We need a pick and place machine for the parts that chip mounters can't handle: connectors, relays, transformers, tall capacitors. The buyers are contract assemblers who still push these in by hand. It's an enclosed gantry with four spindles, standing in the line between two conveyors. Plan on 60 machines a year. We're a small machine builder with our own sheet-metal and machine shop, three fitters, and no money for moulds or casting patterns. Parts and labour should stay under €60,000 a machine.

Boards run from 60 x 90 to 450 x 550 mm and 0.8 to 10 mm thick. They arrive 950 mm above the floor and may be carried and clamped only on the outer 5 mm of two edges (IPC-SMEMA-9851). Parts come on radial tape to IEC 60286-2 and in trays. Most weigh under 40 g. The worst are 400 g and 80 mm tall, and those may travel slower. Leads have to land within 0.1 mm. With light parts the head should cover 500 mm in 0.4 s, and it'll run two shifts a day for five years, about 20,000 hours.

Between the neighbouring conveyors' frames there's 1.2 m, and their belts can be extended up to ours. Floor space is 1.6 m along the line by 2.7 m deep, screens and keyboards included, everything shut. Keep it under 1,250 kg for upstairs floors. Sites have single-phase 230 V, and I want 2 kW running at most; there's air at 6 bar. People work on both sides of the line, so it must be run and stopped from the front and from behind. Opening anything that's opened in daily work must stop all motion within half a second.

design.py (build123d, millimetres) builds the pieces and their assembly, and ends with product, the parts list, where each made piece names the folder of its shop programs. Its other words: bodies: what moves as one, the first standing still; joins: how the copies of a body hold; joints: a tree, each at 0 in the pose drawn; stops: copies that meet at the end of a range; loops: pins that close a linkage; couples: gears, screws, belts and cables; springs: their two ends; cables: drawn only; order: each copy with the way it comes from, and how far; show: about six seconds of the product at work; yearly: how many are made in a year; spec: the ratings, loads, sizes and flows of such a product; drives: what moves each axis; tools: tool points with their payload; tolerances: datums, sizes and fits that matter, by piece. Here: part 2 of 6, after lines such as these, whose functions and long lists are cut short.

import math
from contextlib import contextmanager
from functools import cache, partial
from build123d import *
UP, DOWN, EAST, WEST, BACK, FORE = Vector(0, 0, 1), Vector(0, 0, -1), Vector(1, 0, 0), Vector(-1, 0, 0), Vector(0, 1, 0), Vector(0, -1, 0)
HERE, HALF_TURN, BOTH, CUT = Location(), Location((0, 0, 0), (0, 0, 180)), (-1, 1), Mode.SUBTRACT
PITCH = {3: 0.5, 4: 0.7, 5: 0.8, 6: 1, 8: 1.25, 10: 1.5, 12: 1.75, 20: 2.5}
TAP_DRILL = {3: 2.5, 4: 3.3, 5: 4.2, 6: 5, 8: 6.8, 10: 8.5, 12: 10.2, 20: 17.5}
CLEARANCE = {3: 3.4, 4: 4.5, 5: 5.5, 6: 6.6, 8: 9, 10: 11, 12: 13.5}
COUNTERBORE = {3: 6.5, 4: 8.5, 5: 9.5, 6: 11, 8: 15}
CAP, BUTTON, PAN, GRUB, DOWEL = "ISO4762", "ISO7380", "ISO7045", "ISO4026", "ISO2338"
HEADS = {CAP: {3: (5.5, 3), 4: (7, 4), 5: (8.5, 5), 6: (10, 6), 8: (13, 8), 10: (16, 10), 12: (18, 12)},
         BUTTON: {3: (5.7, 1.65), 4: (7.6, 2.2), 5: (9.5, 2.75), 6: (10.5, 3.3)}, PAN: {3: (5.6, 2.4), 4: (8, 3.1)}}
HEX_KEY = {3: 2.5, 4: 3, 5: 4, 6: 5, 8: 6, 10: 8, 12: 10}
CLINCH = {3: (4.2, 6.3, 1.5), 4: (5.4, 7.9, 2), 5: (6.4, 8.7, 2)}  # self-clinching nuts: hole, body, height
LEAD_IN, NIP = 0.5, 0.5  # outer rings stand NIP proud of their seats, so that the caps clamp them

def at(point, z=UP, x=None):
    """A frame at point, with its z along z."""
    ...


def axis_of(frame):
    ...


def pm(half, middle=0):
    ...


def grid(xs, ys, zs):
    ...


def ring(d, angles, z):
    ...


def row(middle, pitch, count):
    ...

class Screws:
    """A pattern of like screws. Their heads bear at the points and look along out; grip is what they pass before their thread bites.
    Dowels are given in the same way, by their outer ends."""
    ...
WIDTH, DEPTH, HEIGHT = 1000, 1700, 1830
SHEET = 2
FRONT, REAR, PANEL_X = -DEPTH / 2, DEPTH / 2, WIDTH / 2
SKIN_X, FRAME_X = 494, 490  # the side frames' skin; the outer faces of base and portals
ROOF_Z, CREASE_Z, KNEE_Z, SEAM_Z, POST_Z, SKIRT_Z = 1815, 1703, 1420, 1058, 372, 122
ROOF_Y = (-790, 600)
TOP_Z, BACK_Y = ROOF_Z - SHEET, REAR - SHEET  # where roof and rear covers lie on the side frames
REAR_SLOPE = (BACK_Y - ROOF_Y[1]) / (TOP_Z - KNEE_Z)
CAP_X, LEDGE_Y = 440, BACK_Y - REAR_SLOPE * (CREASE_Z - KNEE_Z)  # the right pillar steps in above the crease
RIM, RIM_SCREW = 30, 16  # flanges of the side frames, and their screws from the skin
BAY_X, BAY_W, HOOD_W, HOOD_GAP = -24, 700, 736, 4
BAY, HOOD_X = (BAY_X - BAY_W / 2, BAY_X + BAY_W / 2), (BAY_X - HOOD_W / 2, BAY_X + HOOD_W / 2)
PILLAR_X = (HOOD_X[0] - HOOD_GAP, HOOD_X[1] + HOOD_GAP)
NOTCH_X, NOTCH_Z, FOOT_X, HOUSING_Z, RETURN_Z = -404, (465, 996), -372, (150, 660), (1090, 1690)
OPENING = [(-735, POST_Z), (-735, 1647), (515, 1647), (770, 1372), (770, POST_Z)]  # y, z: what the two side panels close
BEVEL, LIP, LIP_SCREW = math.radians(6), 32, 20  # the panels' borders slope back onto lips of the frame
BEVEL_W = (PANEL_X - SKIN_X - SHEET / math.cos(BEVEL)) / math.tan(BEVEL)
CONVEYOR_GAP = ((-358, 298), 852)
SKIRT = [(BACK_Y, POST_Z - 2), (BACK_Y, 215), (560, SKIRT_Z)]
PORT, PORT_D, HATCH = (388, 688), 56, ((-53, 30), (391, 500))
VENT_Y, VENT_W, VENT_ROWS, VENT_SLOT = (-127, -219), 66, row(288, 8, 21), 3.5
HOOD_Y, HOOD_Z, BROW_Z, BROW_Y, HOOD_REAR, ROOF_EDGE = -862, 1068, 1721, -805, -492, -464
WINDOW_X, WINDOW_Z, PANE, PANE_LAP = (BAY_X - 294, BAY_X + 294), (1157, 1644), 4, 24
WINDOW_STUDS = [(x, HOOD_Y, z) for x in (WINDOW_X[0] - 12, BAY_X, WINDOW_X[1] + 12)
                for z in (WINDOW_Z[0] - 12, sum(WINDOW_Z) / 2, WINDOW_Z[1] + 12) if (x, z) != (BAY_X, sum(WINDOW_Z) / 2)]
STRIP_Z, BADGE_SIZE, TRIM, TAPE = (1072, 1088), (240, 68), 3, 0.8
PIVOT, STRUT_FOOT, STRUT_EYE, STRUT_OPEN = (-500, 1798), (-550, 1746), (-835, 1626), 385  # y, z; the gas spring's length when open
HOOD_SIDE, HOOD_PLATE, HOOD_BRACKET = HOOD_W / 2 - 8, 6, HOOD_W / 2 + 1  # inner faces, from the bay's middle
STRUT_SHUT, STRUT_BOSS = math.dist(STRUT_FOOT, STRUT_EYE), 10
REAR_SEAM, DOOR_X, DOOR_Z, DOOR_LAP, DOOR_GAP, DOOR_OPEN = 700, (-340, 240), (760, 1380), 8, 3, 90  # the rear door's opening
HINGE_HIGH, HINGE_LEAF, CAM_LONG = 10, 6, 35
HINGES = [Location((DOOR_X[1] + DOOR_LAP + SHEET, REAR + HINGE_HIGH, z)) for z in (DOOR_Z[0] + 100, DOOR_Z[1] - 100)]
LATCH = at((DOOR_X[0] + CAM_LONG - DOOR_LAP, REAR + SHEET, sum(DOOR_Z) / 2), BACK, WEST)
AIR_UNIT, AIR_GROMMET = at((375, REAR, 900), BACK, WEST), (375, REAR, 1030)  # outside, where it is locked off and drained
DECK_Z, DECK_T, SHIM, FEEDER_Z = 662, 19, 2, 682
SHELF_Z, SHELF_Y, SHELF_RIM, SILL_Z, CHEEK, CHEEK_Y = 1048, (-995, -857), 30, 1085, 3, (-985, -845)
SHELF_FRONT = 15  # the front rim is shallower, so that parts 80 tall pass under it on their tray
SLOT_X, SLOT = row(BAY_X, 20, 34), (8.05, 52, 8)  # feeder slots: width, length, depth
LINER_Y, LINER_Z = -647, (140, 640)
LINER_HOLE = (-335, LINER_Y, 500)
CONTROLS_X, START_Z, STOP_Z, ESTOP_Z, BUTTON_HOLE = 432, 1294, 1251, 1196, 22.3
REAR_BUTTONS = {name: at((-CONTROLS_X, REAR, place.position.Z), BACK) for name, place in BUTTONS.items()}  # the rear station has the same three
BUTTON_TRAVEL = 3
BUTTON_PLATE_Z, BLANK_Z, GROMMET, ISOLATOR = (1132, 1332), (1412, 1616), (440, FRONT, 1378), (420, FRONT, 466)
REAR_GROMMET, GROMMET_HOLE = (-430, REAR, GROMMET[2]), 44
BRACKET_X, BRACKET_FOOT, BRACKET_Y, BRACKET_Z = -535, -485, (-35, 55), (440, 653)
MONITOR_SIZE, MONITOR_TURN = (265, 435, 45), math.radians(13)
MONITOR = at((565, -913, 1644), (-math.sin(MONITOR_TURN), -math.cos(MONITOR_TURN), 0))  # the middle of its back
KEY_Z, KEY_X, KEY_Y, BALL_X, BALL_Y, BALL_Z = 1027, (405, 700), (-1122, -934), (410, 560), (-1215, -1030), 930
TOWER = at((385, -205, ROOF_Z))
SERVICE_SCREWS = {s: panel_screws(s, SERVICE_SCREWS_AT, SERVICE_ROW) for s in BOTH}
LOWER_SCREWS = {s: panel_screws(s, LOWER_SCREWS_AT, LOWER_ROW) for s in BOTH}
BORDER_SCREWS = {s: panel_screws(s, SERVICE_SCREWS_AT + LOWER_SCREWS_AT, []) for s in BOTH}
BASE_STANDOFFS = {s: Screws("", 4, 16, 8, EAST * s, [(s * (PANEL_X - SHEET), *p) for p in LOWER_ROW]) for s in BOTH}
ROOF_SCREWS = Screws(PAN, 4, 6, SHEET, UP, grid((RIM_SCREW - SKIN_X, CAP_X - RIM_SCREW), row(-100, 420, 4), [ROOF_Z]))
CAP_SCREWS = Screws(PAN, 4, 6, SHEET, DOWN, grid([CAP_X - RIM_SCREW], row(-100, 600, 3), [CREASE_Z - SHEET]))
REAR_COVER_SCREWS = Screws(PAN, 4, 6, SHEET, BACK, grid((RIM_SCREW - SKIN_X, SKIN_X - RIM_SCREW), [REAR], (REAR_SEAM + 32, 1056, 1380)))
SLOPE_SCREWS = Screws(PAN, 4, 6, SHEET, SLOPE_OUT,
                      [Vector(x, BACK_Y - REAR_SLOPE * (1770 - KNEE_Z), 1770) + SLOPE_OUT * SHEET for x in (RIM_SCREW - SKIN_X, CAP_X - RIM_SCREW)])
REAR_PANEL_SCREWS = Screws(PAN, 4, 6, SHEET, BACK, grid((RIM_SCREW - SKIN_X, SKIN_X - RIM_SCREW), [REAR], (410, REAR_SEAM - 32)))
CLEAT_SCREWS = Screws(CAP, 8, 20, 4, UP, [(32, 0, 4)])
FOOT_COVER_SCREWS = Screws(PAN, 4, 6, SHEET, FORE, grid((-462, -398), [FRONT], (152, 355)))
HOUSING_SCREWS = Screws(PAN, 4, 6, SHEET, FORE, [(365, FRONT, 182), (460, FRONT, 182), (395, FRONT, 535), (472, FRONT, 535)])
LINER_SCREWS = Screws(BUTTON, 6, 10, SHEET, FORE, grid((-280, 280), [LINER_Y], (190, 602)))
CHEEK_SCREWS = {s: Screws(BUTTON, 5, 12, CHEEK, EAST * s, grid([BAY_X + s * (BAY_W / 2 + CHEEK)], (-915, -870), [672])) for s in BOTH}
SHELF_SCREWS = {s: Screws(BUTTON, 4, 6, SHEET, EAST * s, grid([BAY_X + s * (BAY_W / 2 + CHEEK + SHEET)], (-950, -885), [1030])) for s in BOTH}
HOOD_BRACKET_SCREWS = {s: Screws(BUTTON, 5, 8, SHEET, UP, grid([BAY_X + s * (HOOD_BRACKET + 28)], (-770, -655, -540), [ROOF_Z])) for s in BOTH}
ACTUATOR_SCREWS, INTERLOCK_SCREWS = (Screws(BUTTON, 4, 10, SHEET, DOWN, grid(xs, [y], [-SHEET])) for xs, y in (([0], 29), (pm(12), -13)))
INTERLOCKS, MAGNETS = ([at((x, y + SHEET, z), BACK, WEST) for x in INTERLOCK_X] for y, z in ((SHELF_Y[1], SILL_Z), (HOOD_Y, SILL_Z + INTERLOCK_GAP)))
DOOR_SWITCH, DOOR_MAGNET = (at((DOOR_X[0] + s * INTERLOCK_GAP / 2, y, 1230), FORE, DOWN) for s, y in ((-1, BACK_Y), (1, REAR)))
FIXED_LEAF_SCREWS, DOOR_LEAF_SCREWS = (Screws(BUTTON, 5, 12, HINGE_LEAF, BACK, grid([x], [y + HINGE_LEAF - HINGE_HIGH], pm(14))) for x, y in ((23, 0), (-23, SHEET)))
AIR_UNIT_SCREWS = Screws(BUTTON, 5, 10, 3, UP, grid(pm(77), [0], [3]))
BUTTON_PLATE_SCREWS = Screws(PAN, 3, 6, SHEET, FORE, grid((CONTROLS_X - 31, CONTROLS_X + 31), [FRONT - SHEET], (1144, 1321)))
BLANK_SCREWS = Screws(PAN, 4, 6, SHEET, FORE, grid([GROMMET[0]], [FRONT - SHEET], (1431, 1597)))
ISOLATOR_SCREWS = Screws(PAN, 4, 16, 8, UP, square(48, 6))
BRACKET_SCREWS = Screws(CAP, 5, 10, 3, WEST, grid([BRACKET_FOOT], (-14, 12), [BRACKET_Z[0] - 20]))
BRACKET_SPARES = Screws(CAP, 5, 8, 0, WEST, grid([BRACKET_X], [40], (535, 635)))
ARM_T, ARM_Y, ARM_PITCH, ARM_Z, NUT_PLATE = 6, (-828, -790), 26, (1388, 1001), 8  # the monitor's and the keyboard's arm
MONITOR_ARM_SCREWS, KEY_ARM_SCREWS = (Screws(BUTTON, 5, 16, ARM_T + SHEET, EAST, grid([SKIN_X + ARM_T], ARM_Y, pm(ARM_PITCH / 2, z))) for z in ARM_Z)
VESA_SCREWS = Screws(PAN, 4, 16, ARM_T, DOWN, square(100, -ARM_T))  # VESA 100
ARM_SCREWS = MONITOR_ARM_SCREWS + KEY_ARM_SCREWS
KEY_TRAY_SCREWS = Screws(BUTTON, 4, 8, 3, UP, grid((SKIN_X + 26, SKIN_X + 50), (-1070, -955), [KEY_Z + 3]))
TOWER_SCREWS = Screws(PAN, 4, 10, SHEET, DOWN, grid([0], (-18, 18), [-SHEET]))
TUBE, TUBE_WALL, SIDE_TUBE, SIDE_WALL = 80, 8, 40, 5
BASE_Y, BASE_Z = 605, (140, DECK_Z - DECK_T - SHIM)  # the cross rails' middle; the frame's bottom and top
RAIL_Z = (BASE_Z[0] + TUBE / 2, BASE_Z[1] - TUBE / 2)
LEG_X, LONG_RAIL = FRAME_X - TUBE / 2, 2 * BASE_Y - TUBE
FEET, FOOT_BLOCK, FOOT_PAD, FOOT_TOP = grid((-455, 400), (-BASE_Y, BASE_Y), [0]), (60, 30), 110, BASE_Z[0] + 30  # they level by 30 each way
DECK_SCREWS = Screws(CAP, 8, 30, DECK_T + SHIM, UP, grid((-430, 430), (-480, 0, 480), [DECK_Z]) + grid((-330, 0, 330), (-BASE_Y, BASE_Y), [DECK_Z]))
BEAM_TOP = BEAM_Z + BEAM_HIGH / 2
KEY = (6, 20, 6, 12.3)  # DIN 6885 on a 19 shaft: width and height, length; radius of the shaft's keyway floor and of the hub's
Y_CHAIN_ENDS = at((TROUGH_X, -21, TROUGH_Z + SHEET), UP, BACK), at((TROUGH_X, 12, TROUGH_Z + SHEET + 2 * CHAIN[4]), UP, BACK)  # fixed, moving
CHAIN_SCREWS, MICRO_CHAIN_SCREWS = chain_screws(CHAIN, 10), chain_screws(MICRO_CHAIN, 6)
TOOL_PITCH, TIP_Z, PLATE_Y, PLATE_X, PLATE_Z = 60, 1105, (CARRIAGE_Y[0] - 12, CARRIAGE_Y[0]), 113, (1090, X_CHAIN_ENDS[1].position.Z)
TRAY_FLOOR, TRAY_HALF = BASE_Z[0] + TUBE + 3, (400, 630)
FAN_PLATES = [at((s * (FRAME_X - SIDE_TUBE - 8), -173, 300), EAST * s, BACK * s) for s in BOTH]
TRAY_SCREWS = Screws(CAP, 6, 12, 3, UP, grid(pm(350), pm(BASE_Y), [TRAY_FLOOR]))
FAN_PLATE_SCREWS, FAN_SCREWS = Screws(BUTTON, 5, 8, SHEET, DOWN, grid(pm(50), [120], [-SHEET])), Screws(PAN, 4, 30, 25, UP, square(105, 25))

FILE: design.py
# Sheet too thin for a thread, with its thickness and the screws that go into its self-clinching nuts
CLINCHED = {"Left frame": (SHEET, BORDER_SCREWS[-1], (ROOF_SCREWS + SLOPE_SCREWS + REAR_COVER_SCREWS + REAR_PANEL_SCREWS).half(-1)),
            "Right frame": (SHEET, BORDER_SCREWS[1], (REAR_COVER_SCREWS + REAR_PANEL_SCREWS).half(1), BUTTON_PLATE_SCREWS, BLANK_SCREWS),
            "Top cap": (SHEET, (ROOF_SCREWS + SLOPE_SCREWS).half(1), CAP_SCREWS), "Bay liner": (SHEET, FOOT_COVER_SCREWS, HOUSING_SCREWS),
            "Fan plate": (SHEET, FAN_SCREWS), "Cable trough": (SHEET, CHAIN_SCREWS.on(Y_CHAIN_ENDS[0])),
            "Rear cover": (SHEET, FIXED_LEAF_SCREWS.on(*HINGES), AIR_UNIT_SCREWS.on(AIR_UNIT)), "Rear door": (SHEET, DOOR_LEAF_SCREWS.on(*HINGES))}
# Earth studs, flush with the outside, and the thickness of their sheets
EARTH_STUDS = {"Electrical tray": (at((-90, 30, TRAY_FLOOR - 3)), 3), "Isolator housing": (at((ISOLATOR[0] - 8, FRONT, ISOLATOR[2] - 50), BACK), SHEET),
               "Left frame": (at((-SKIN_X, 809, 770), EAST, FORE), SHEET), "Right frame": (at((SKIN_X, 809, 770), WEST, FORE), SHEET),
               "Roof": (at((300, -420, ROOF_Z), DOWN, BACK), SHEET), "Hood": (at((280, -560, HEIGHT), DOWN, BACK), SHEET),
               "Left lower panel": (at((-PANEL_X, 350, 330), EAST, FORE), SHEET), "Right lower panel": (at((PANEL_X, 350, 330), WEST, FORE), SHEET),
               "Bay liner": (at((220, LINER_Y, 330), BACK), SHEET), "Rear panel": (at((0, REAR, 540), FORE), SHEET),
               "Rear cover": (at((300, REAR, 1150), FORE, DOWN), SHEET), "Rear door": (at((180, REAR + SHEET, 1150), FORE, DOWN), SHEET)}
DECK_EARTH, BEAM_EARTH, HEAD_EARTH = at((-230, 380, DECK_Z), UP, BACK), at((150, 28, BEAM_TOP), UP, EAST), at((80, PLATE_Y[1], 1570), BACK, UP)
LUG = (0.8, 17.8, 4.9)  # ring terminal M5: thickness, reach, sleeve
EARTH_SCREW = Screws(CAP, 5, 10, LUG[0], UP, [(0, 0, LUG[0])])


# ---------------------------------------------------------------- features

def box(x, y, z, mode=Mode.ADD):
    """A block between the given limits."""
    with Locations((sum(x) / 2, sum(y) / 2, sum(z) / 2)):
        Box(abs(x[1] - x[0]), abs(y[1] - y[0]), abs(z[1] - z[0]), mode=mode)


def rods(d, points, way, length, mode=Mode.ADD):
    """Round bosses or holes that start at the points."""
    with Locations(*[at(p, way) for p in points]):
        Cylinder(d / 2, length, align=(Align.CENTER, Align.CENTER, Align.MIN), mode=mode)


def rect(u, v, r=0):
    return [(u[0], v[0], r), (u[1], v[0], r), (u[1], v[1], r), (u[0], v[1], r)]


def mirrored(half):
    """An outline from the corners (u, v, radius) of its right half."""
    return half + [(-u, v, r) for u, v, r in half[::-1]]


def outline_face(corners):
    """A face through corners (u, v) or (u, v, radius)."""
    face = Face(Wire.make_polygon([c[:2] for c in corners]))
    for r in {c[2] for c in corners if len(c) > 2 and c[2]}:
        face = face.fillet_2d(r, [v for v in face.vertices() if any(c[2:] == (r,) and math.dist(c[:2], (v.X, v.Y)) < 1e-6 for c in corners)])
    return face


def slab(axis, span, *outlines, mode=Mode.ADD):
    """Outlines extruded along "x" (drawn in y, z), "y" (in x, z) or "z" (in x, y) between the span's limits."""
    low, high = sorted(span)
    plane = {"x": Plane.YZ.offset(low), "y": Plane.XZ.offset(-high), "z": Plane.XY.offset(low)}[axis]
    extrude([plane * outline_face(o) for o in outlines], amount=high - low, dir=plane.z_dir, mode=mode)


def turned(profile):
    return Solid.revolve(Plane.XZ * outline_face(profile), 360, Axis.Z)


def lathe(*profile, mode=Mode.ADD, places=(HERE,)):
    """A profile of (radius, z) revolved about z."""
    add([turned(profile).moved(p) for p in places], mode=mode)


def sleeve(bore, d, z, mode=Mode.ADD):
    lathe((bore / 2, z[0]), (d / 2, z[0]), (d / 2, z[1]), (bore / 2, z[1]), mode=mode)


def seat(d, depth, place):
    """A bore with a lead-in, sunk from the place's origin against its z."""
    lathe((0, 0), (d / 2 + LEAD_IN, 0), (d / 2, -LEAD_IN), (d / 2, -depth), (0, -depth), mode=CUT, places=[place])


def hexagon(flats, z, mode=Mode.ADD):
    slab("z", z, [p[:2] for p in ring(flats / math.cos(math.pi / 6), range(0, 360, 60), 0)], mode=mode)


def clear(*patterns, sunk=0, wider=0):
    """Clearance holes for screws; sunk is the depth of a counterbore. Large panels have wider ones."""
    for s in patterns:
        r = (CLEARANCE[s.d] + wider) / 2
        head = [(0, sunk), (COUNTERBORE[s.d] / 2, sunk), (COUNTERBORE[s.d] / 2, 0)] if sunk else [(0, 0)]
        lathe(*head, (r, 0), (r, -s.grip), (0, -s.grip), mode=CUT, places=s.places)


def tap(*patterns, through=0):
    """Tapped holes for screws: through a wall of that thickness, or blind, with the drill's run-on and point."""
    for s in patterns:
        full = math.ceil(s.length + 1.5 * PITCH[s.d])
        r, end = TAP_DRILL[s.d] / 2, full + math.ceil(2 * PITCH[s.d])
        floor = [(s.d / 2, -s.grip - through), (0, -s.grip - through)] if through else [(s.d / 2, -full), (r, -full), (r, -end),
                (0, -end - r * math.tan(math.radians(31)))]
        lathe((0, -s.grip), (s.d / 2, -s.grip), *floor, mode=CUT, places=s.places)


def ream(dowels, first=False, through=0):
    """Holes for dowels, in the piece that they pass first or in the one behind it: through a wall of that thickness, or blind, with the drill's point."""
    way, r, joint_z = 1 if first else -1, dowels.d / 2, -dowels.grip
    deep = through or (dowels.grip if first else dowels.length - dowels.grip) + 3
    point = 0 if through else r * math.tan(math.radians(31))
    lathe((0, joint_z), (r, joint_z), (r, joint_z + way * deep), (0, joint_z + way * (deep + point)), mode=CUT, places=dowels.places)


def clinch_holes(name):
    """Holes for a sheet piece's self-clinching nuts."""
    t, *patterns = CLINCHED[name]
    for s in patterns:
        r = CLINCH[s.d][0] / 2
        lathe((0, -s.grip), (r, -s.grip), (r, -s.grip - t), (0, -s.grip - t), mode=CUT, places=s.places)


def earth_hole(name):
    place, t = EARTH_STUDS[name]
    rods(5, [place.position], axis_of(place), t, CUT)


def sockets(s):
    """The tapped holes of a bought unit."""
    tap(s, through=s.length - s.grip + 1)


def flange(a, b, way, inset=(0, 0), taper=(0, 0)):
    """The corners of a flange on the edge a to b: it starts inset from the edge's ends and narrows by taper."""
    a, b = Vector(a), Vector(b)
    e = (b - a).normalized()
    a, b = a + e * inset[0], b - e * inset[1]
    return [a, b, b + way - e * taper[1], a + way + e * taper[0]]


def fold(t, out, *faces, radius=None):
    """Folded sheet. The faces are the corners of its skin, as if the folds were sharp; the metal lies behind the first one, seen from out.
    Each further face begins with the two ends of its fold, which lie on an edge of an earlier face. Folds get their radius and reliefs."""
    r, faces = radius or t, [[Vector(p) for p in f] for f in faces]
    normals, notches, solids = [Vector(out).normalized()], [[] for _ in faces], []
    for k, face in enumerate(faces[1:], 1):
        p, q = face[:2]
        e = (q - p).normalized()
        j, a, b = next((j, a, b) for j, f in enumerate(faces[:k]) for a, b in zip(f, f[1:] + f[:1])
                       if all((c - a).cross((b - a).normalized()).length < 1e-4 and (c - a).dot(c - b) < 1e-4 for c in (p, q)))
        n, parent = normals[j], faces[j]
        winding = sum((c.cross(d) for c, d in zip(parent, parent[1:] + parent[:1])), Vector()).dot(n)
        u = (b - a).normalized().cross(n) * math.copysign(1, winding)
        v = (face[2] - q - e * (face[2] - q).dot(e)).normalized()
        angle = math.atan2(v.dot(n), v.dot(u))
        normals.append(n * math.cos(angle) - u * math.sin(angle))
        skin, way = (r + t, 1) if angle < 0 else (r, -1)
        setback = skin * math.tan(abs(angle) / 2)
        centre, root = p - u * setback - n * (way * skin), flange(p - u * setback, q - u * setback, -n * t)
        solids.append(Solid.revolve(Face(Wire.make_polygon(root)), math.degrees(abs(angle)), Axis(centre, n.cross(normals[k]))))
        notches[j].append(flange(p + u, q + u, -u * (setback + 1)))
        for end, on in ((p, -e), (q, e)):
            i = parent.index(max((a, b), key=on.dot))
            gap, onward = (parent[i] - end).length, next(c - parent[i] for c in (parent[i - 1], parent[(i + 1) % len(parent)]) if c not in (a, b))
            deep = setback + t / 2
            if gap > 4 * t:  # a relief beside the flange
                wide = t
            elif onward.dot(u) < 0:  # at an outer corner the parent ends where the fold begins
                wide, deep = gap + 2 * setback, setback
            else:  # at an inner corner two reliefs meet in a mitre
                wide = gap + deep * math.tan(math.radians(onward.get_angle(on)) / 2)
            notches[j].append(flange(end + u, end + u + on * wide, -u * (deep + 1)))
        face[:2] = p + v * setback, q + v * setback
    for face, normal, cuts in zip(faces, normals, notches):
        plate = Face(Wire.make_polygon(face))
        if cuts:
            plate = max(plate.cut(*[Face(Wire.make_polygon(c)) for c in cuts]).faces(), key=lambda f: f.area)
        solids.append(Solid.extrude(plate, -normal * t))
    add(solids[0].fuse(*solids[1:], tol=1e-5))


def strip(t, axis, span, corners, out, radius=None):
    """A strip folded through the corners of its skin (as for slab), as wide as the span."""
    point = {"x": lambda w, c: (w, *c), "y": lambda w, c: (c[0], w, c[1]), "z": lambda w, c: (*c, w)}[axis]
    fold(t, out, *[[point(span[0], a), point(span[1], a), point(span[1], b), point(span[0], b)] for a, b in zip(corners, corners[1:])], radius=radius)


# ---------------------------------------------------------------- standard fasteners

@cache
def make_screw(kind, d, length):
    with BuildPart() as screw:
        r, tip = d / 2, min(0.12 * d, 0.6)
        shank = [(0, -length), (r - tip, -length), (r, tip - length), (r, 0)]
        if kind == GRUB:
            lathe(*shank, (0, 0))
            hexagon(d / 2, (-0.39 * length, 0), CUT)
        else:
            head, high = HEADS[kind][d]
            crown = {CAP: [(head / 2, 0.9 * high), (head / 2 - 0.1 * high, high)],
                     PAN: [(head / 2, 0.45 * high), (0.42 * head, 0.8 * high), (0.3 * head, high)],
                     BUTTON: [(head / 2, 0.15 * high), (0.4 * head, 0.65 * high), (0.25 * head, high)]}[kind]
            lathe(*shank, (head / 2, 0), *crown, (0, high))
            if kind == PAN:
                slab("z", (0.4 * high, high), rect(pm(0.25 * head), pm(0.05 * head)), rect(pm(0.05 * head), pm(0.25 * head)), mode=CUT)
            else:
                hexagon(HEX_KEY[d] * (1 if kind == CAP else 0.8), (0.45 * high, high), CUT)
    return screw.part


def make_nut(d, flats, high):
    with BuildPart() as nut:
        hexagon(flats, (0, high))
        rods(d, [(0, 0, 0)], UP, high, CUT)
    return nut.part


def make_insert_nut():
    with BuildPart() as nut:
        add(make_nut(5, 8, 4.7))
        lathe((2.5, 4.7), (3.75, 4.7), (3.2, 6.2), (2.5, 6.2))
    return nut.part


def make_ring(bore, d, high):
    with BuildPart() as part:
        sleeve(bore, d, (0, high))
    return part.part


def make_pin(d, length):
    with BuildPart() as pin:
        lathe((0, 0), (0.4 * d, 0), (d / 2, 0.1 * d), (d / 2, length - 0.1 * d), (0.4 * d, length), (0, length))
    return pin.part


def make_clinch_nut(d):
    hole, body, high = CLINCH[d]
    with BuildPart() as nut:
        lathe((d / 2, -0.9), (hole / 2, -0.9), (hole / 2, 0), (body / 2, 0), (body / 2, high), (d / 2, high))
    return nut.part


def make_parallel_key():
    wide, long, _, _ = KEY
    with BuildPart() as key:
        with BuildSketch():
            SlotOverall(long, wide)
        extrude(amount=wide)
    return key.part


def make_shoulder_screw(shoulder, stub):
    """8 mm shoulder, M6; the shoulder seats on z = 0."""
    with BuildPart() as screw:
        lathe((0, -stub), (3, -stub), (3, 0), (3.98, 0), (3.98, shoulder), (6.5, shoulder), (6.5, shoulder + 5.5), (0, shoulder + 5.5))
        hexagon(4, (shoulder + 2, shoulder + 5.5), CUT)
    return screw.part


def make_standoff(d, flats, high, stub):
    """Male-female; its face lies on z = 0 and the body below."""
    with BuildPart() as standoff:
        hexagon(flats, (-high, 0))
        rods(d, [(0, 0, -high)], DOWN, stub)
        rods(d, [(0, 0, 0)], DOWN, high - 2, CUT)
    return standoff.part


# ---------------------------------------------------------------- side frames and panels

def lips(side):
    """The flanges round a side frame's opening, on which the panels' borders lie."""
    corners = [Vector(side * SKIN_X, *p) for p in OPENING]
    ways = [(b - a).normalized() for a, b in zip(corners, corners[1:])]
    mitres = [0, *[LIP * math.tan(math.radians(a.get_angle(b)) / 2) for a, b in zip(ways, ways[1:])], 0]
    return [flange(corners[k], corners[k + 1], (Vector(0, e.Z, -e.Y) * math.cos(BEVEL) + EAST * (side * math.sin(BEVEL))) * LIP,
                   (2 * (k > 0), 2 * (k < 3)), mitres[k:k + 2]) for k, e in enumerate(ways)]


def make_left_frame():
    x, inner = -SKIN_X, PILLAR_X[0]
    rim = [Vector(x, *p) for p in [(FRONT, POST_Z), (FRONT, CREASE_Z), (ROOF_Y[0], TOP_Z), (ROOF_Y[1], TOP_Z), (BACK_Y, KNEE_Z), (BACK_Y, POST_Z)]]
    pillar = [(x, POST_Z), (x, CREASE_Z - 3), (x + 4.5, CREASE_Z - 3), (x + 4.5, CREASE_Z), (inner, CREASE_Z), (inner, NOTCH_Z[1]),
              (NOTCH_X, NOTCH_Z[1]), (NOTCH_X, NOTCH_Z[0]), (FOOT_X, NOTCH_Z[0]), (FOOT_X, POST_Z)]
    with BuildPart() as frame:
        fold(SHEET, WEST, rim + [(x, *p) for p in OPENING[::-1]], [(u, FRONT, z) for u, z in pillar],
             flange((x + 4.5, FRONT, CREASE_Z), (inner, FRONT, CREASE_Z), rim[2] - rim[1]),  # the sloping facet
             flange((inner, FRONT, RETURN_Z[0]), (inner, FRONT, RETURN_Z[1]), BACK * 25),
             flange(rim[2], rim[3], EAST * RIM, (8, 3)), flange(rim[3], rim[4], EAST * RIM, (3, 2)), flange(rim[4], rim[5], EAST * RIM, (2, 0)), *lips(-1))
        clinch_holes("Left frame")
        earth_hole("Left frame")
        clear(ARM_SCREWS.on(HALF_TURN))
    return frame.part


def make_right_frame():
    x, inner = SKIN_X, PILLAR_X[1]
    rim = [Vector(x, *p) for p in [(FRONT, POST_Z), (FRONT, CREASE_Z), (LEDGE_Y, CREASE_Z), (BACK_Y, KNEE_Z), (BACK_Y, POST_Z)]]
    pillar = [(x, HOUSING_Z[1]), (x, CREASE_Z - 4), (x - 4.5, CREASE_Z - 4), (x - 4.5, CREASE_Z), (inner, CREASE_Z), (inner, HOUSING_Z[1])]
    with BuildPart() as frame:  # its side is the left one's mirror image up to the crease
        fold(SHEET, EAST, rim + [(x, *p) for p in OPENING[::-1]], [(u, FRONT, z) for u, z in pillar],
             flange((inner, FRONT, RETURN_Z[0]), (inner, FRONT, RETURN_Z[1]), BACK * 25), flange(rim[1], rim[2], WEST * (x - CAP_X + RIM), (7, 3)),
             flange(rim[2], rim[3], WEST * RIM, (3, 2)), flange(rim[3], rim[4], WEST * RIM, (2, 0)), *lips(1))
        slab("y", pm(SHEET, FRONT), rect(pm(24, CONTROLS_X), (ESTOP_Z - 28, START_Z + 22), 4), rect(pm(10, GROMMET[0]), (1450, 1580), 4), mode=CUT)
        rods(GROMMET_HOLE, [GROMMET], BACK, SHEET, CUT)
        clear(CAP_SCREWS, ARM_SCREWS)
        clinch_holes("Right frame")
        earth_hole("Right frame")
    return frame.part


def make_top_cap():
    rim = [Vector(CAP_X, *p) for p in [(FRONT, CREASE_Z), (ROOF_Y[0], TOP_Z), (ROOF_Y[1], TOP_Z), (LEDGE_Y, CREASE_Z)]]
    with BuildPart() as cap:
        fold(SHEET, EAST, rim, flange(rim[0], rim[1], WEST * (CAP_X - PILLAR_X[1]), (8, 3)), flange(rim[1], rim[2], WEST * RIM, (8, 3)),
             flange(rim[2], rim[3], WEST * RIM, (3, 15)), flange(rim[3], rim[0], WEST * RIM, (35, 70)))
        clinch_holes("Top cap")
    return cap.part


def make_frame_cleat():
    with BuildPart() as cleat:
        strip(4, "y", pm(25), [(48, 0), (0, 0), (0, 70)], DOWN, radius=4)
        clear(CLEAT_SCREWS)
    return cleat.part


def make_nut_plate():  # welded behind the skin, it spreads an arm's load
    half = (ARM_Y[1] - ARM_Y[0]) / 2
    with BuildPart() as plate:
        slab("z", (0, NUT_PLATE), rect(pm(half + 9), (-25, 85), 3))
        rods(5, grid(pm(half), pm(ARM_PITCH / 2), [0]), UP, NUT_PLATE, CUT)
    return plate.part


def creases(side):
    """The corners of the line along which the panels' borders fall back."""
    corners = [Vector(side * PANEL_X, *p) for p in OPENING]
    ins = [Vector(0, e.Z, -e.Y) for e in ((b - a).normalized() for a, b in zip(corners, corners[1:]))]
    return [c + (a + b) * (BEVEL_W / (1 + a.dot(b))) for c, a, b in zip(corners, ins[:1] + ins, ins + ins[-1:])]


def border(side, a, b, inset=(0, 0), flare=(0, 0)):
    e, wide = (b - a).normalized(), BEVEL_W - 1.5
    return flange(a, b, (Vector(0, -e.Z, e.Y) * math.cos(BEVEL) - EAST * (side * math.sin(BEVEL))) * wide, inset, [-f * wide for f in flare])


def service_panel(side):
    c = creases(side)
    c[0], c[4] = (Vector(p.X, p.Y, SEAM_Z + 1) for p in (c[0], c[4]))
    ways = [b - a for a, b in zip(c, c[1:])]
    flares = [0, *[math.tan(math.radians(a.get_angle(b)) / 2) for a, b in zip(ways, ways[1:])], 0]
    with BuildPart() as panel:
        fold(SHEET, EAST * side, c, *[border(side, c[k], c[k + 1], (1.5 * (k > 0), 1.5 * (k < 3)), flares[k:k + 2]) for k in range(4)])
        clear(SERVICE_SCREWS[side], wider=1)
    return panel.part


def make_left_service_panel():
    return service_panel(-1)


def make_right_service_panel():
    return service_panel(1)


def lower_panel(side):
    x, c, top = side * PANEL_X, creases(side), SEAM_Z - 1
    (gap0, gap1), sill = CONVEYOR_GAP
    corners = [(c[0].Y, SKIRT_Z), (c[0].Y, top), (gap0, top), (gap0, sill), (gap1, sill), (gap1, top), (c[4].Y, top), (c[4].Y, POST_Z - 2), *SKIRT]
    with BuildPart() as panel:
        fold(SHEET, EAST * side, [(x, *p) for p in corners], border(side, c[0], Vector(x, c[0].Y, top)), border(side, Vector(x, c[4].Y, top), c[4], (0, 4)))
        slab("x", pm(SHEET, x), *[rect(pm(VENT_W / 2, y), pm(VENT_SLOT / 2, z)) for y in VENT_Y for z in VENT_ROWS], mode=CUT)
        if side < 0:
            slab("x", pm(SHEET, x), rect(*HATCH, 2), mode=CUT)
            rods(PORT_D, [(x, *PORT)], EAST, SHEET, CUT)
        clear(LOWER_SCREWS[side], wider=1)
        earth_hole("Left lower panel" if side < 0 else "Right lower panel")
    return panel.part


def make_left_lower_panel():
    return lower_panel(-1)


def make_right_lower_panel():
    return lower_panel(1)


def make_port_plug():
    with BuildPart() as plug:
        r = PORT_D / 2
        lathe((0, 1.2), (r + 3, 1.2), (r + 3, 0), (r - 0.1, 0), (r - 0.1, -2.1), (r + 0.6, -2.1), (r - 1, -6), (r - 2, -6), (r - 2, 0), (0, 0))
    return plug.part


def make_foot_cover():
    with BuildPart() as cover:
        strip(SHEET, "z", (SKIRT_Z, POST_Z - 1), [(FOOT_X, FRONT), (-SKIN_X, FRONT), (-SKIN_X, creases(-1)[0].Y - 2)], FORE)
        clear(FOOT_COVER_SCREWS)
    return cover.part


def make_isolator_housing():
    x, (low, high) = SKIN_X, HOUSING_Z
    face = [(BAY[1], low), (x, low), (x, POST_Z - 1), (x - 2.5, POST_Z - 1), (x - 2.5, high - 3), (BAY[1], high - 3)]
    with BuildPart() as housing:
        fold(SHEET, FORE, [(u, FRONT, z) for u, z in face], flange((x, FRONT, low), (x, FRONT, POST_Z - 1), BACK * (creases(1)[0].Y - 2 - FRONT)))
        rods(12.5, [ISOLATOR], BACK, SHEET, CUT)
        clear(HOUSING_SCREWS, ISOLATOR_SCREWS.on(at(ISOLATOR, FORE)))
        earth_hole("Isolator housing")
    return housing.part


def make_side_bracket():
    x, (y0, y1), (z0, z1) = BRACKET_X, BRACKET_Y, BRACKET_Z
    with BuildPart() as bracket:
        fold(3, WEST, [(x, y0, z0), (x, y1, z0), (x, y1, z1), (x, y0, z1)], flange((x, y0, z0 + 8), (x, y0, z1), EAST * 28),
             flange((x, y0 + 8, z0), (x, 25, z0), EAST * (BRACKET_FOOT - x)),
             flange((BRACKET_FOOT, y0 + 8, z0), (BRACKET_FOOT, 25, z0), DOWN * 34))
        rods(5.5, grid([x], [-12], (535, 575, 635)) + [(x, 40, 580)], EAST, 3, CUT)
        clear(BRACKET_SCREWS)
        tap(BRACKET_SPARES, through=3)
    return bracket.part


# ---------------------------------------------------------------- roof and rear

def make_roof():
    y0, y1 = ROOF_Y[0] + 2, ROOF_Y[1]
    corners = [(-SKIN_X, y0), (PILLAR_X[0], y0), (PILLAR_X[0], ROOF_EDGE), (PILLAR_X[1], ROOF_EDGE), (PILLAR_X[1], y0), (CAP_X, y0), (CAP_X, y1), (-SKIN_X, y1)]
    with BuildPart() as roof:
        fold(SHEET, UP, [(*p, ROOF_Z) for p in corners], flange((PILLAR_X[0], ROOF_EDGE, ROOF_Z), (PILLAR_X[1], ROOF_EDGE, ROOF_Z), DOWN * 40, (10, 10)))
        rods(14, [TOWER.position], DOWN, SHEET, CUT)
        clear(ROOF_SCREWS, wider=1)
        clear(*HOOD_BRACKET_SCREWS.values(), TOWER_SCREWS.on(TOWER))
        earth_hole("Roof")
    return roof.part


def make_rear_cover():
    knee = KNEE_Z + SHEET * math.tan(math.atan(REAR_SLOPE) / 2)
    slope = [(-SKIN_X, knee), (SKIN_X, knee), (SKIN_X, CREASE_Z), (CAP_X, CREASE_Z), (CAP_X, TOP_Z), (-SKIN_X, TOP_Z)]
    with BuildPart() as cover:
        fold(SHEET, BACK, flange((-SKIN_X, REAR, knee), (SKIN_X, REAR, knee), DOWN * (knee - REAR_SEAM - 1)),
             [(x, REAR - REAR_SLOPE * (z - knee), z) for x, z in slope])
        slab("y", pm(SHEET, REAR), rect(DOOR_X, DOOR_Z, 2), mode=CUT)
        rods(GROMMET_HOLE, [REAR_GROMMET, AIR_GROMMET], FORE, SHEET, CUT)
        rods(BUTTON_HOLE, [p.position for p in REAR_BUTTONS.values()], FORE, SHEET, CUT)
        clear(REAR_COVER_SCREWS, SLOPE_SCREWS, wider=1)
        clear(INTERLOCK_SCREWS.on(DOOR_SWITCH))
        clinch_holes("Rear cover")
        earth_hole("Rear cover")
    return cover.part


def make_rear_panel():
    low = SKIRT[1][1]
    with BuildPart() as panel:
        fold(SHEET, BACK, flange((-SKIN_X, REAR, low), (SKIN_X, REAR, low), UP * (REAR_SEAM - 1 - low)),
             flange((-SKIN_X, REAR, low), (SKIN_X, REAR, low), FORE * 190, (4, 4)))
        slab("y", pm(SHEET, REAR), *[rect(pm(VENT_W, x), pm(VENT_SLOT / 2, z)) for x in (-200, 200) for z in row(460, 12, 10)], mode=CUT)
        clear(REAR_PANEL_SCREWS, wider=1)
        earth_hole("Rear panel")
    return panel.part


def make_rear_door():  # support pins and board stop are set through it
    x, z = (DOOR_X[0] - DOOR_LAP, DOOR_X[1] + DOOR_LAP), (DOOR_Z[0] + DOOR_GAP, DOOR_Z[1] - DOOR_GAP)
    c, inset = [Vector(u, REAR + SHEET, v) for u, v, _ in rect(x, z)], [DOOR_LAP + DOOR_GAP] * 2
    with BuildPart() as door:
        fold(SHEET, BACK, c, flange(c[0], c[1], FORE * 17, inset), flange(c[2], c[3], FORE * 17, inset))
        rods(20.4, [LATCH.position], FORE, SHEET, CUT)
        clear(ACTUATOR_SCREWS.on(DOOR_MAGNET))
        clinch_holes("Rear door")
        earth_hole("Rear door")
    return door.part


def make_fixed_leaf():
    low, high = -HINGE_HIGH, HINGE_LEAF - HINGE_HIGH
    with BuildPart() as leaf:
        slab("z", pm(25), [(8, low), (34, low), (34, high), (12, high), (12, 12), (high + SHEET, 12), (high + SHEET, 8), (8, 8)])  # with the stop
        for s in BOTH:
            box((0, 8), (low, high), (13.05 * s, 25 * s))
            rods(14, [(0, 0, 13.05 * s)], UP * s, 11.95)
        rods(6, [(0, 0, -25)], UP, 50)
        clear(FIXED_LEAF_SCREWS)
    return leaf.part


def make_door_leaf():
    y = (SHEET - HINGE_HIGH, SHEET + HINGE_LEAF - HINGE_HIGH)
    with BuildPart() as leaf:
        box((-34, -8), y, pm(25))
        box((-8, -3), y, pm(13))
        sleeve(6.1, 14, pm(13))
        clear(DOOR_LEAF_SCREWS)
    return leaf.part


def make_latch_housing():
    with BuildPart() as housing:
        lathe((6.05, -14), (10, -14), (10, 0), (14, 0), (14, 4, 1.5), (6.05, 4))
    return housing.part


def make_latch_knob():
    with BuildPart() as knob:
        lathe((0, -17), (3, -17), (3, -14.1), (6, -14.1), (6, 4.1), (11, 4.1), (11, 9), (0, 9))
        slab("z", (9, 26), rect(pm(4), pm(20), 3))  # wing
        box(pm(4), pm(4), (-17, -14.1))
    return knob.part


def make_latch_cam():
    grip = -2 * SHEET
    with BuildPart() as cam:
        slab("y", pm(7), [(-8, -17), (21, -17), (21, grip - 3), (CAM_LONG, grip - 3), (CAM_LONG, grip), (18, grip), (18, -14.1), (-8, -14.1)])
        box(pm(4), pm(4), (-17, -14.1), CUT)
    return cam.part


def make_air_unit():
    valve, regulator, dump = row(0, 44, 3)
    with BuildPart() as unit:
        slab("z", (0, 3), rect(pm(85), pm(20), 4))
        for x in (valve, regulator, dump):
            slab("z", (3, 48), rect(pm(21, x), pm(20), 3))
        rods(26, [(valve, 20, 26)], BACK, 22)  # padlock knob
        rods(30, [(regulator, 20, 26)], BACK, 45)
        rods(38, [(regulator, -20, 26)], FORE, 75)  # bowl, with its drain
        rods(10, [(regulator, -95, 26)], FORE, 14)
        rods(36, [(regulator, 0, 48)], UP, 18)  # gauge
        box(pm(11, dump), (20, 62), (11, 41))  # solenoid
        clear(AIR_UNIT_SCREWS)
    return unit.part

# ---------------------------------------------------------------- hood

def make_hood():
    with BuildPart() as hood:
        strip(SHEET, "x", HOOD_X, [(HOOD_Y, HOOD_Z), (HOOD_Y, BROW_Z), (BROW_Y, HEIGHT), (HOOD_REAR, HEIGHT)], FORE)
        slab("y", pm(SHEET, HOOD_Y), rect(WINDOW_X, WINDOW_Z, 2), mode=CUT)
        rods(4, WINDOW_STUDS, BACK, SHEET, CUT)
        clear(ACTUATOR_SCREWS.on(*MAGNETS))
        earth_hole("Hood")
    return hood.part


def make_hood_side():
    turn = math.atan2(BROW_Y - HOOD_Y, HEIGHT - BROW_Z)
    y, z = HOOD_Y + SHEET, HEIGHT - SHEET
    with BuildPart() as side:
        slab("x", (0, HOOD_PLATE), [(y, RETURN_Z[0]), (y, BROW_Z - SHEET * math.tan(turn / 2), 3), (BROW_Y + SHEET * math.tan(math.pi / 4 - turn / 2), z, 3),
                                    (HOOD_REAR, z),
                                    (-484, 1785, 10), (-520, 1770, 20), (-770, 1770, 20), (-815, 1680, 20), (-815, RETURN_Z[0], 10)])
        rods(8.3, [(0, *PIVOT)], EAST, HOOD_PLATE, CUT)
        rods(6, [(0, *STRUT_EYE)], EAST, HOOD_PLATE, CUT)
    return side.part


def hood_bracket(side):
    x = BAY_X + side * HOOD_BRACKET
    with BuildPart() as bracket:
        fold(HOOD_PLATE, WEST * side, [(x, *p) for p in [(-785, TOP_Z), (-480, TOP_Z), (-480, 1770), (-530, 1728), (-570, 1728), (-785, 1765)]],
             flange((x, -785, TOP_Z), (x, -525, TOP_Z), EAST * (side * 46)), radius=8)
        rods(6, [(x, *PIVOT)], EAST * side, HOOD_PLATE, CUT)
        tap(HOOD_BRACKET_SCREWS[side], through=HOOD_PLATE)
    return bracket.part


def make_left_hood_bracket():
    return hood_bracket(-1)


def make_right_hood_bracket():
    return hood_bracket(1)


def make_strut_boss():
    with BuildPart() as boss:
        sleeve(6, 20, (0, STRUT_BOSS))
    return boss.part


def pane_outline(lap, r):
    return rect((WINDOW_X[0] - lap, WINDOW_X[1] + lap), (WINDOW_Z[0] - lap, WINDOW_Z[1] + lap), r)


def make_window():
    with BuildPart() as window:
        slab("y", (HOOD_Y + SHEET, HOOD_Y + SHEET + PANE), pane_outline(PANE_LAP, 8))
        rods(7, WINDOW_STUDS, BACK, SHEET + PANE, CUT)  # room to grow with heat
    return window.part


def make_window_frame():
    y = HOOD_Y + SHEET + PANE
    with BuildPart() as frame:
        slab("y", (y, y + SHEET), pane_outline(PANE_LAP, 8))
        slab("y", (y, y + SHEET), pane_outline(2, 4), mode=CUT)
        rods(CLEARANCE[4], WINDOW_STUDS, BACK, 2 * SHEET + PANE, CUT)
    return frame.part


def make_light_strip():  # a coloured bar, without lamps behind it
    with BuildPart() as light:
        slab("y", (HOOD_Y - TAPE - TRIM, HOOD_Y - TAPE), rect(HOOD_X, STRIP_Z, 1))
    return light.part


def make_foam_tape():  # it takes up the strip's growth with heat
    with BuildPart() as tape:
        box(pm(HOOD_W / 2 - 2, BAY_X), (HOOD_Y - TAPE, HOOD_Y), pm(6, sum(STRIP_Z) / 2))
    return tape.part


def make_badge():
    with BuildPart() as badge:
        with BuildSketch():
            Ellipse(BADGE_SIZE[0] / 2, BADGE_SIZE[1] / 2)
        extrude(amount=TRIM)
    return badge.part


def strut_eye(z):
    rods(16, [(-5, 0, z)], EAST, 10)
    rods(8.1, [(-5, 0, z)], EAST, 10, CUT)


def make_gas_spring_tube():
    with BuildPart() as tube:
        lathe((0, 6), (4, 6), (4, 20), (9, 20), (9, 212), (4.05, 212), (4.05, 200), (7, 200), (7, 24), (0, 24))
        strut_eye(0)
    return tube.part


def make_gas_spring_rod():
    piston = 200 - (STRUT_OPEN - STRUT_SHUT)
    with BuildPart() as rod:
        lathe((0, piston - 8), (6.9, piston - 8), (6.9, piston), (4, piston), (4, STRUT_SHUT - 6), (0, STRUT_SHUT - 6))
        strut_eye(STRUT_SHUT)
    return rod.part


def make_interlock_switch():
    """Its sensing face lies on y = 0, as the magnet's does."""
    with BuildPart() as switch:
        slab("z", (0, 13), rect(pm(18), (-25, 0), 2))
        sockets(INTERLOCK_SCREWS)
    return switch.part


def make_interlock_magnet():
    with BuildPart() as magnet:
        slab("z", (0, 13), rect(pm(18), (0, 37), 2))
        sockets(ACTUATOR_SCREWS)
    return magnet.part


# ---------------------------------------------------------------- feeder bay

def make_bay_liner():
    (x0, x1), (z0, z1), y = BAY, LINER_Z, FRONT + SHEET
    with BuildPart() as liner:
        fold(SHEET, FORE, flange((x0, LINER_Y, z0), (x1, LINER_Y, z0), UP * (z1 - z0)), flange((x0, LINER_Y, z0), (x1, LINER_Y, z0), FORE * 24, (6, 6)),
             *[flange((x, LINER_Y, z0), (x, LINER_Y, z1), FORE * (LINER_Y - y), (5, 0)) for x in BAY],
             flange((x0, y, z0), (x0, y, POST_Z - 4), WEST * 108, (5, 0)), flange((x1, y, z0), (x1, y, z1), EAST * 160, (5, 0)))
        slab("y", pm(SHEET, LINER_Y), *[rect(pm(24, x), pm(2.5, z)) for x in (-290, -230, -170, -110, 60, 120) for z in row(390, 14, 9)], mode=CUT)
        slab("y", pm(SHEET, y), rect(pm(33, ISOLATOR[0]), (ISOLATOR[2] - 68, ISOLATOR[2] + 33), 3), mode=CUT)
        rods(GROMMET_HOLE, [LINER_HOLE], BACK, SHEET, CUT)  # the feeders' leads and hose
        clear(LINER_SCREWS)
        clinch_holes("Bay liner")
        earth_hole("Bay liner")
    return liner.part


def cheek(side):
    x, (y0, y1), top = BAY_X + side * BAY_W / 2, CHEEK_Y, SHELF_Z - 5
    with BuildPart() as plate:
        fold(CHEEK, WEST * side, [(x, *p) for p in [(y0, DECK_Z), (y1 + CHEEK, DECK_Z), (y1 + CHEEK, top), (y0 + 20, top), (y0 + 20, NOTCH_Z[1]),
                                                    (y0, NOTCH_Z[1])]],
             flange((x, y1 + CHEEK, DECK_Z), (x, y1 + CHEEK, top), EAST * (side * 40)))
        rods(5.5, grid([x], (-965, -862), (930, 978)), EAST * side, CHEEK, CUT)
        clear(CHEEK_SCREWS[side])
        tap(SHELF_SCREWS[side], through=CHEEK)
    return plate.part


def make_left_cheek():
    return cheek(-1)


def make_right_cheek():
    return cheek(1)


def make_shelf():
    c = [Vector(x, y, SHELF_Z) for x, y, _ in rect(pm(BAY_W / 2 + CHEEK + SHEET, BAY_X), SHELF_Y)]
    with BuildPart() as shelf:
        fold(SHEET, UP, c, flange(c[0], c[1], DOWN * SHELF_FRONT, (4.5, 4.5)), flange(c[1], c[2], DOWN * SHELF_RIM, (4.5, 6)),
             flange(c[3], c[0], DOWN * SHELF_RIM, (6, 4.5)),
             flange(c[2], c[3], UP * (SILL_Z - SHELF_Z), (4.5, 4.5)))
        slab("y", pm(0.3, SHELF_Y[0]), *[rect(pm(0.2, x), (SHELF_Z - 13, SHELF_Z - 5)) for x in SLOT_X], mode=CUT)  # the slots' scale
        clear(*SHELF_SCREWS.values(), INTERLOCK_SCREWS.on(*INTERLOCKS))
    return shelf.part


def make_rubber_foot():
    with BuildPart() as foot:
        lathe((0, 0), (5, 0), (4.2, -3), (0, -3))
    return foot.part


# ---------------------------------------------------------------- controls and operator stations

def make_button_plate():
    with BuildPart() as plate:
        slab("y", (FRONT - SHEET, FRONT), rect(pm(39, CONTROLS_X), BUTTON_PLATE_Z, 8))
        rods(BUTTON_HOLE, grid([CONTROLS_X], [FRONT], (START_Z, STOP_Z, ESTOP_Z)), FORE, SHEET, CUT)
        clear(BUTTON_PLATE_SCREWS)
    return plate.part


def make_blanking_plate():
    with BuildPart() as plate:
        slab("y", (FRONT - SHEET, FRONT), rect(pm(22, GROMMET[0]), BLANK_Z, 14))
        clear(BLANK_SCREWS)
    return plate.part


def make_grommet():
    with BuildPart() as grommet:
        lathe((16, -6), (22, -6), (24, -SHEET), (22, -SHEET), (22, 0), (28, 0), (28, 5, 4), (16, 5, 4))
    return grommet.part


def make_button_bezel():
    with BuildPart() as bezel:
        lathe((0, -14), (11, -14), (11, 0), (14.75, 0), (14.75, 11, 2), (11.3, 11), (11.3, 4), (0, 4))
    return bezel.part


def make_button_cap():
    with BuildPart() as cap:
        lathe((0, 4 + BUTTON_TRAVEL), (11.25, 4 + BUTTON_TRAVEL), (11.25, 12, 1.5), (0, 12))
    return cap.part


def make_emergency_stop_collar():
    with BuildPart() as collar:
        lathe((0, -14), (11, -14), (11, 0), (30, 0), (30, 3), (17, 14), (17, 22), (12.05, 22), (12.05, 12), (0, 12))
    return collar.part


def make_emergency_stop_head():
    with BuildPart() as head:
        lathe((0, 12 + BUTTON_TRAVEL), (12, 12 + BUTTON_TRAVEL), (12, 28), (18, 28), (18, 46, 6), (0, 48))
    return head.part


def make_contact_block():
    with BuildPart() as block:
        sleeve(22, 29, (-16, -SHEET))
        box(pm(15), pm(19), (-50, -16))
    return block.part


def make_isolator_plate():
    with BuildPart() as plate:
        slab("z", (0, 6), rect(pm(32), pm(32), 4))
        rods(12.1, [(0, 0, 0)], UP, 6, CUT)
        clear(ISOLATOR_SCREWS)
    return plate.part


def make_isolator_knob():
    with BuildPart() as knob:
        lathe((0, 0.1 - SHEET), (6, 0.1 - SHEET), (6, 6.1), (27, 6.1), (27, 14, 3), (0, 14))
        slab("z", (14, 36), rect(pm(27), pm(8), 6))
    return knob.part


def make_isolator_body():
    with BuildPart() as body:
        slab("z", (-52, -SHEET), rect(pm(29), pm(29), 3))
        sockets(ISOLATOR_SCREWS)
    return body.part


def make_monitor_arm():
    back, along = Plane(MONITOR), Plane(MONITOR).x_dir
    y, (low, high) = back.origin.Y + (back.origin.X - SKIN_X) * math.tan(MONITOR_TURN), pm(65, back.origin.Z)
    with BuildPart() as arm:
        fold(ARM_T, WEST, [(SKIN_X, *p) for p in [(-777, 1363), (-777, 1413), (FRONT - 4, 1413), (FRONT - 4, high), (y, high), (y, 1450), (FRONT, 1363)]],
             flange((SKIN_X, y, low), (SKIN_X, y, high), along * 138), radius=8)
        clear(MONITOR_ARM_SCREWS, VESA_SCREWS.on(MONITOR))
    return arm.part


def make_monitor():
    w, h, deep = MONITOR_SIZE
    with BuildPart() as monitor:
        slab("z", (12, deep), rect(pm(w / 2), pm(h / 2), 10))
        slab("z", (0, 12), rect(pm(w / 2 - 40), pm(h / 2 - 50), 10))
        box(pm(w / 2 - 18.5), pm(h / 2 - 20.5), (deep - 3, deep), CUT)
        sockets(VESA_SCREWS)
    return monitor.part


def make_screen():
    w, h, deep = MONITOR_SIZE
    with BuildPart() as screen:
        box(pm(w / 2 - 20), pm(h / 2 - 22), (deep - 3, deep - 1))
    return screen.part


def make_keyboard_arm():
    corners = [Vector(SKIN_X, *p) for p in [(-777, 975), (-777, KEY_Z), (-1090, KEY_Z), (-1090, 990), (-960, 975)]]
    with BuildPart() as arm:
        fold(ARM_T, WEST, corners, flange((SKIN_X, KEY_Y[1], KEY_Z), corners[2], EAST * 60), radius=8)
        clear(KEY_ARM_SCREWS)
        tap(KEY_TRAY_SCREWS, through=ARM_T)
    return arm.part


def make_keyboard_tray():
    with BuildPart() as tray:
        strip(3, "x", KEY_X, [(KEY_Y[1], KEY_Z), (KEY_Y[0], KEY_Z), (KEY_Y[0], KEY_Z + 17)], DOWN)
        clear(KEY_TRAY_SCREWS)
    return tray.part


def make_trackball_tray():
    with BuildPart() as tray:
        fold(SHEET, DOWN, [(x, y, BALL_Z) for x, y, _ in rect(BALL_X, BALL_Y)],
             *[flange((x, BALL_Y[1] - 68, BALL_Z), (x, BALL_Y[1], BALL_Z), UP * (KEY_Z - BALL_Z)) for x in BALL_X])
    return tray.part


def make_keyboard():
    with BuildPart() as keyboard:
        slab("x", pm(143), [(-82, 3), (82, 3), (82, 20, 3), (-82, 12, 3)])
        rods(14, grid(pm(125), pm(65), [0]), UP, 3)
        for k, y in enumerate(row(0, 25, 6)):
            slab("z", (10, 19 + 1.2 * k), *[rect(pm(8, x), pm(9.5, y)) for x in row(0, 19, 14)])
    return keyboard.part


TRACKBALL_CENTRE = (0, 38, 36)


def make_trackball_shell():
    with BuildPart() as shell:
        for z, long, wide, y in [(0, 82, 45, 0), (10, 84, 47, 0), (24, 68, 40, 6), (36, 40, 27, 22)]:
            with BuildSketch(Plane.XY.offset(z)), Locations((0, y)):
                Ellipse(wide, long)
        loft()
        with Locations(TRACKBALL_CENTRE):
            Sphere(20, mode=CUT)
    return shell.part


def make_trackball():
    with BuildPart() as ball, Locations(TRACKBALL_CENTRE):
        Sphere(20)
    return ball.part


def make_tower_base():
    with BuildPart() as base:
        lathe((5, 0), (30, 0), (30, 70), (5, 70))
        sockets(TOWER_SCREWS)
    return base.part


def make_tower_lens():
    with BuildPart() as lens:
        lathe((0, 0), (29, 0), (30, 2), (30, 42), (29, 44), (0, 44))
    return lens.part


# ---------------------------------------------------------------- base: a weldment of square tube under a bolted deck

def tube(axis, span, u, v, side=TUBE, wall=TUBE_WALL):
    slab(axis, span, rect(pm(side / 2, u), pm(side / 2, v), 1.5 * wall))
    slab(axis, span, rect(pm(side / 2 - wall, u), pm(side / 2 - wall, v), 0.5 * wall), mode=CUT)


def make_lower_cross_rail():  # drawn at the front; the rear one is turned half round
    with BuildPart() as rail:
        tube("x", pm(FRAME_X), -BASE_Y, RAIL_Z[0])
        tap(LINER_SCREWS, TRAY_SCREWS, through=TUBE_WALL)
        rods(22, [(s * x, y, BASE_Z[0]) for x, y, _ in FEET[0::2] for s in BOTH], UP, TUBE_WALL, CUT)  # for the feet's studs, either way round
    return rail.part


def make_upper_cross_rail():
    with BuildPart() as rail:
        tube("x", pm(FRAME_X), -BASE_Y, RAIL_Z[1])
        tap(LINER_SCREWS, DECK_SCREWS, through=TUBE_WALL)
    return rail.part


def make_lower_long_rail():  # drawn at the left; the right one is turned half round
    with BuildPart() as rail:
        tube("y", pm(LONG_RAIL / 2), -LEG_X, RAIL_Z[0])
        tap(BASE_STANDOFFS[-1], through=TUBE_WALL)
    return rail.part


def make_upper_long_rail():
    with BuildPart() as rail:
        tube("y", pm(LONG_RAIL / 2), -LEG_X, RAIL_Z[1])
        tap(BASE_STANDOFFS[-1], DECK_SCREWS, through=TUBE_WALL)
    return rail.part


def make_leg():
    with BuildPart() as leg:
        tube("z", (BASE_Z[0] + TUBE, BASE_Z[1] - TUBE), 0, 0)
        rods(6.6, [(-TUBE / 2, 0, 300)], EAST, TUBE_WALL, CUT)  # vent for welding
    return leg.part


def side_rail(side):
    with BuildPart() as rail:
        tube("y", pm(LONG_RAIL / 2), side * (FRAME_X - SIDE_TUBE / 2 - 8), BRACKET_Z[0] - SIDE_TUBE / 2, SIDE_TUBE, SIDE_WALL)
        tap(BRACKET_SCREWS, FAN_PLATE_SCREWS.on(*FAN_PLATES), through=SIDE_WALL)
    return rail.part


def make_left_side_rail():
    return side_rail(-1)


def make_right_side_rail():
    return side_rail(1)


def make_foot_block():
    with BuildPart() as block:
        box(pm(FOOT_BLOCK[0] / 2), pm(FOOT_BLOCK[0] / 2), (BASE_Z[0] - FOOT_BLOCK[1], BASE_Z[0]))
        rods(20, [(0, 0, BASE_Z[0])], DOWN, FOOT_BLOCK[1], CUT)
    return block.part


def make_levelling_foot():
    r = FOOT_PAD / 2
    with BuildPart() as foot:
        lathe((0, 0), (r, 0), (r, 7, 2), (22, 24, 20), (16, 34), (10, 34), (10, FOOT_TOP), (0, FOOT_TOP))
        hexagon(24, (38, 52))
    return foot.part
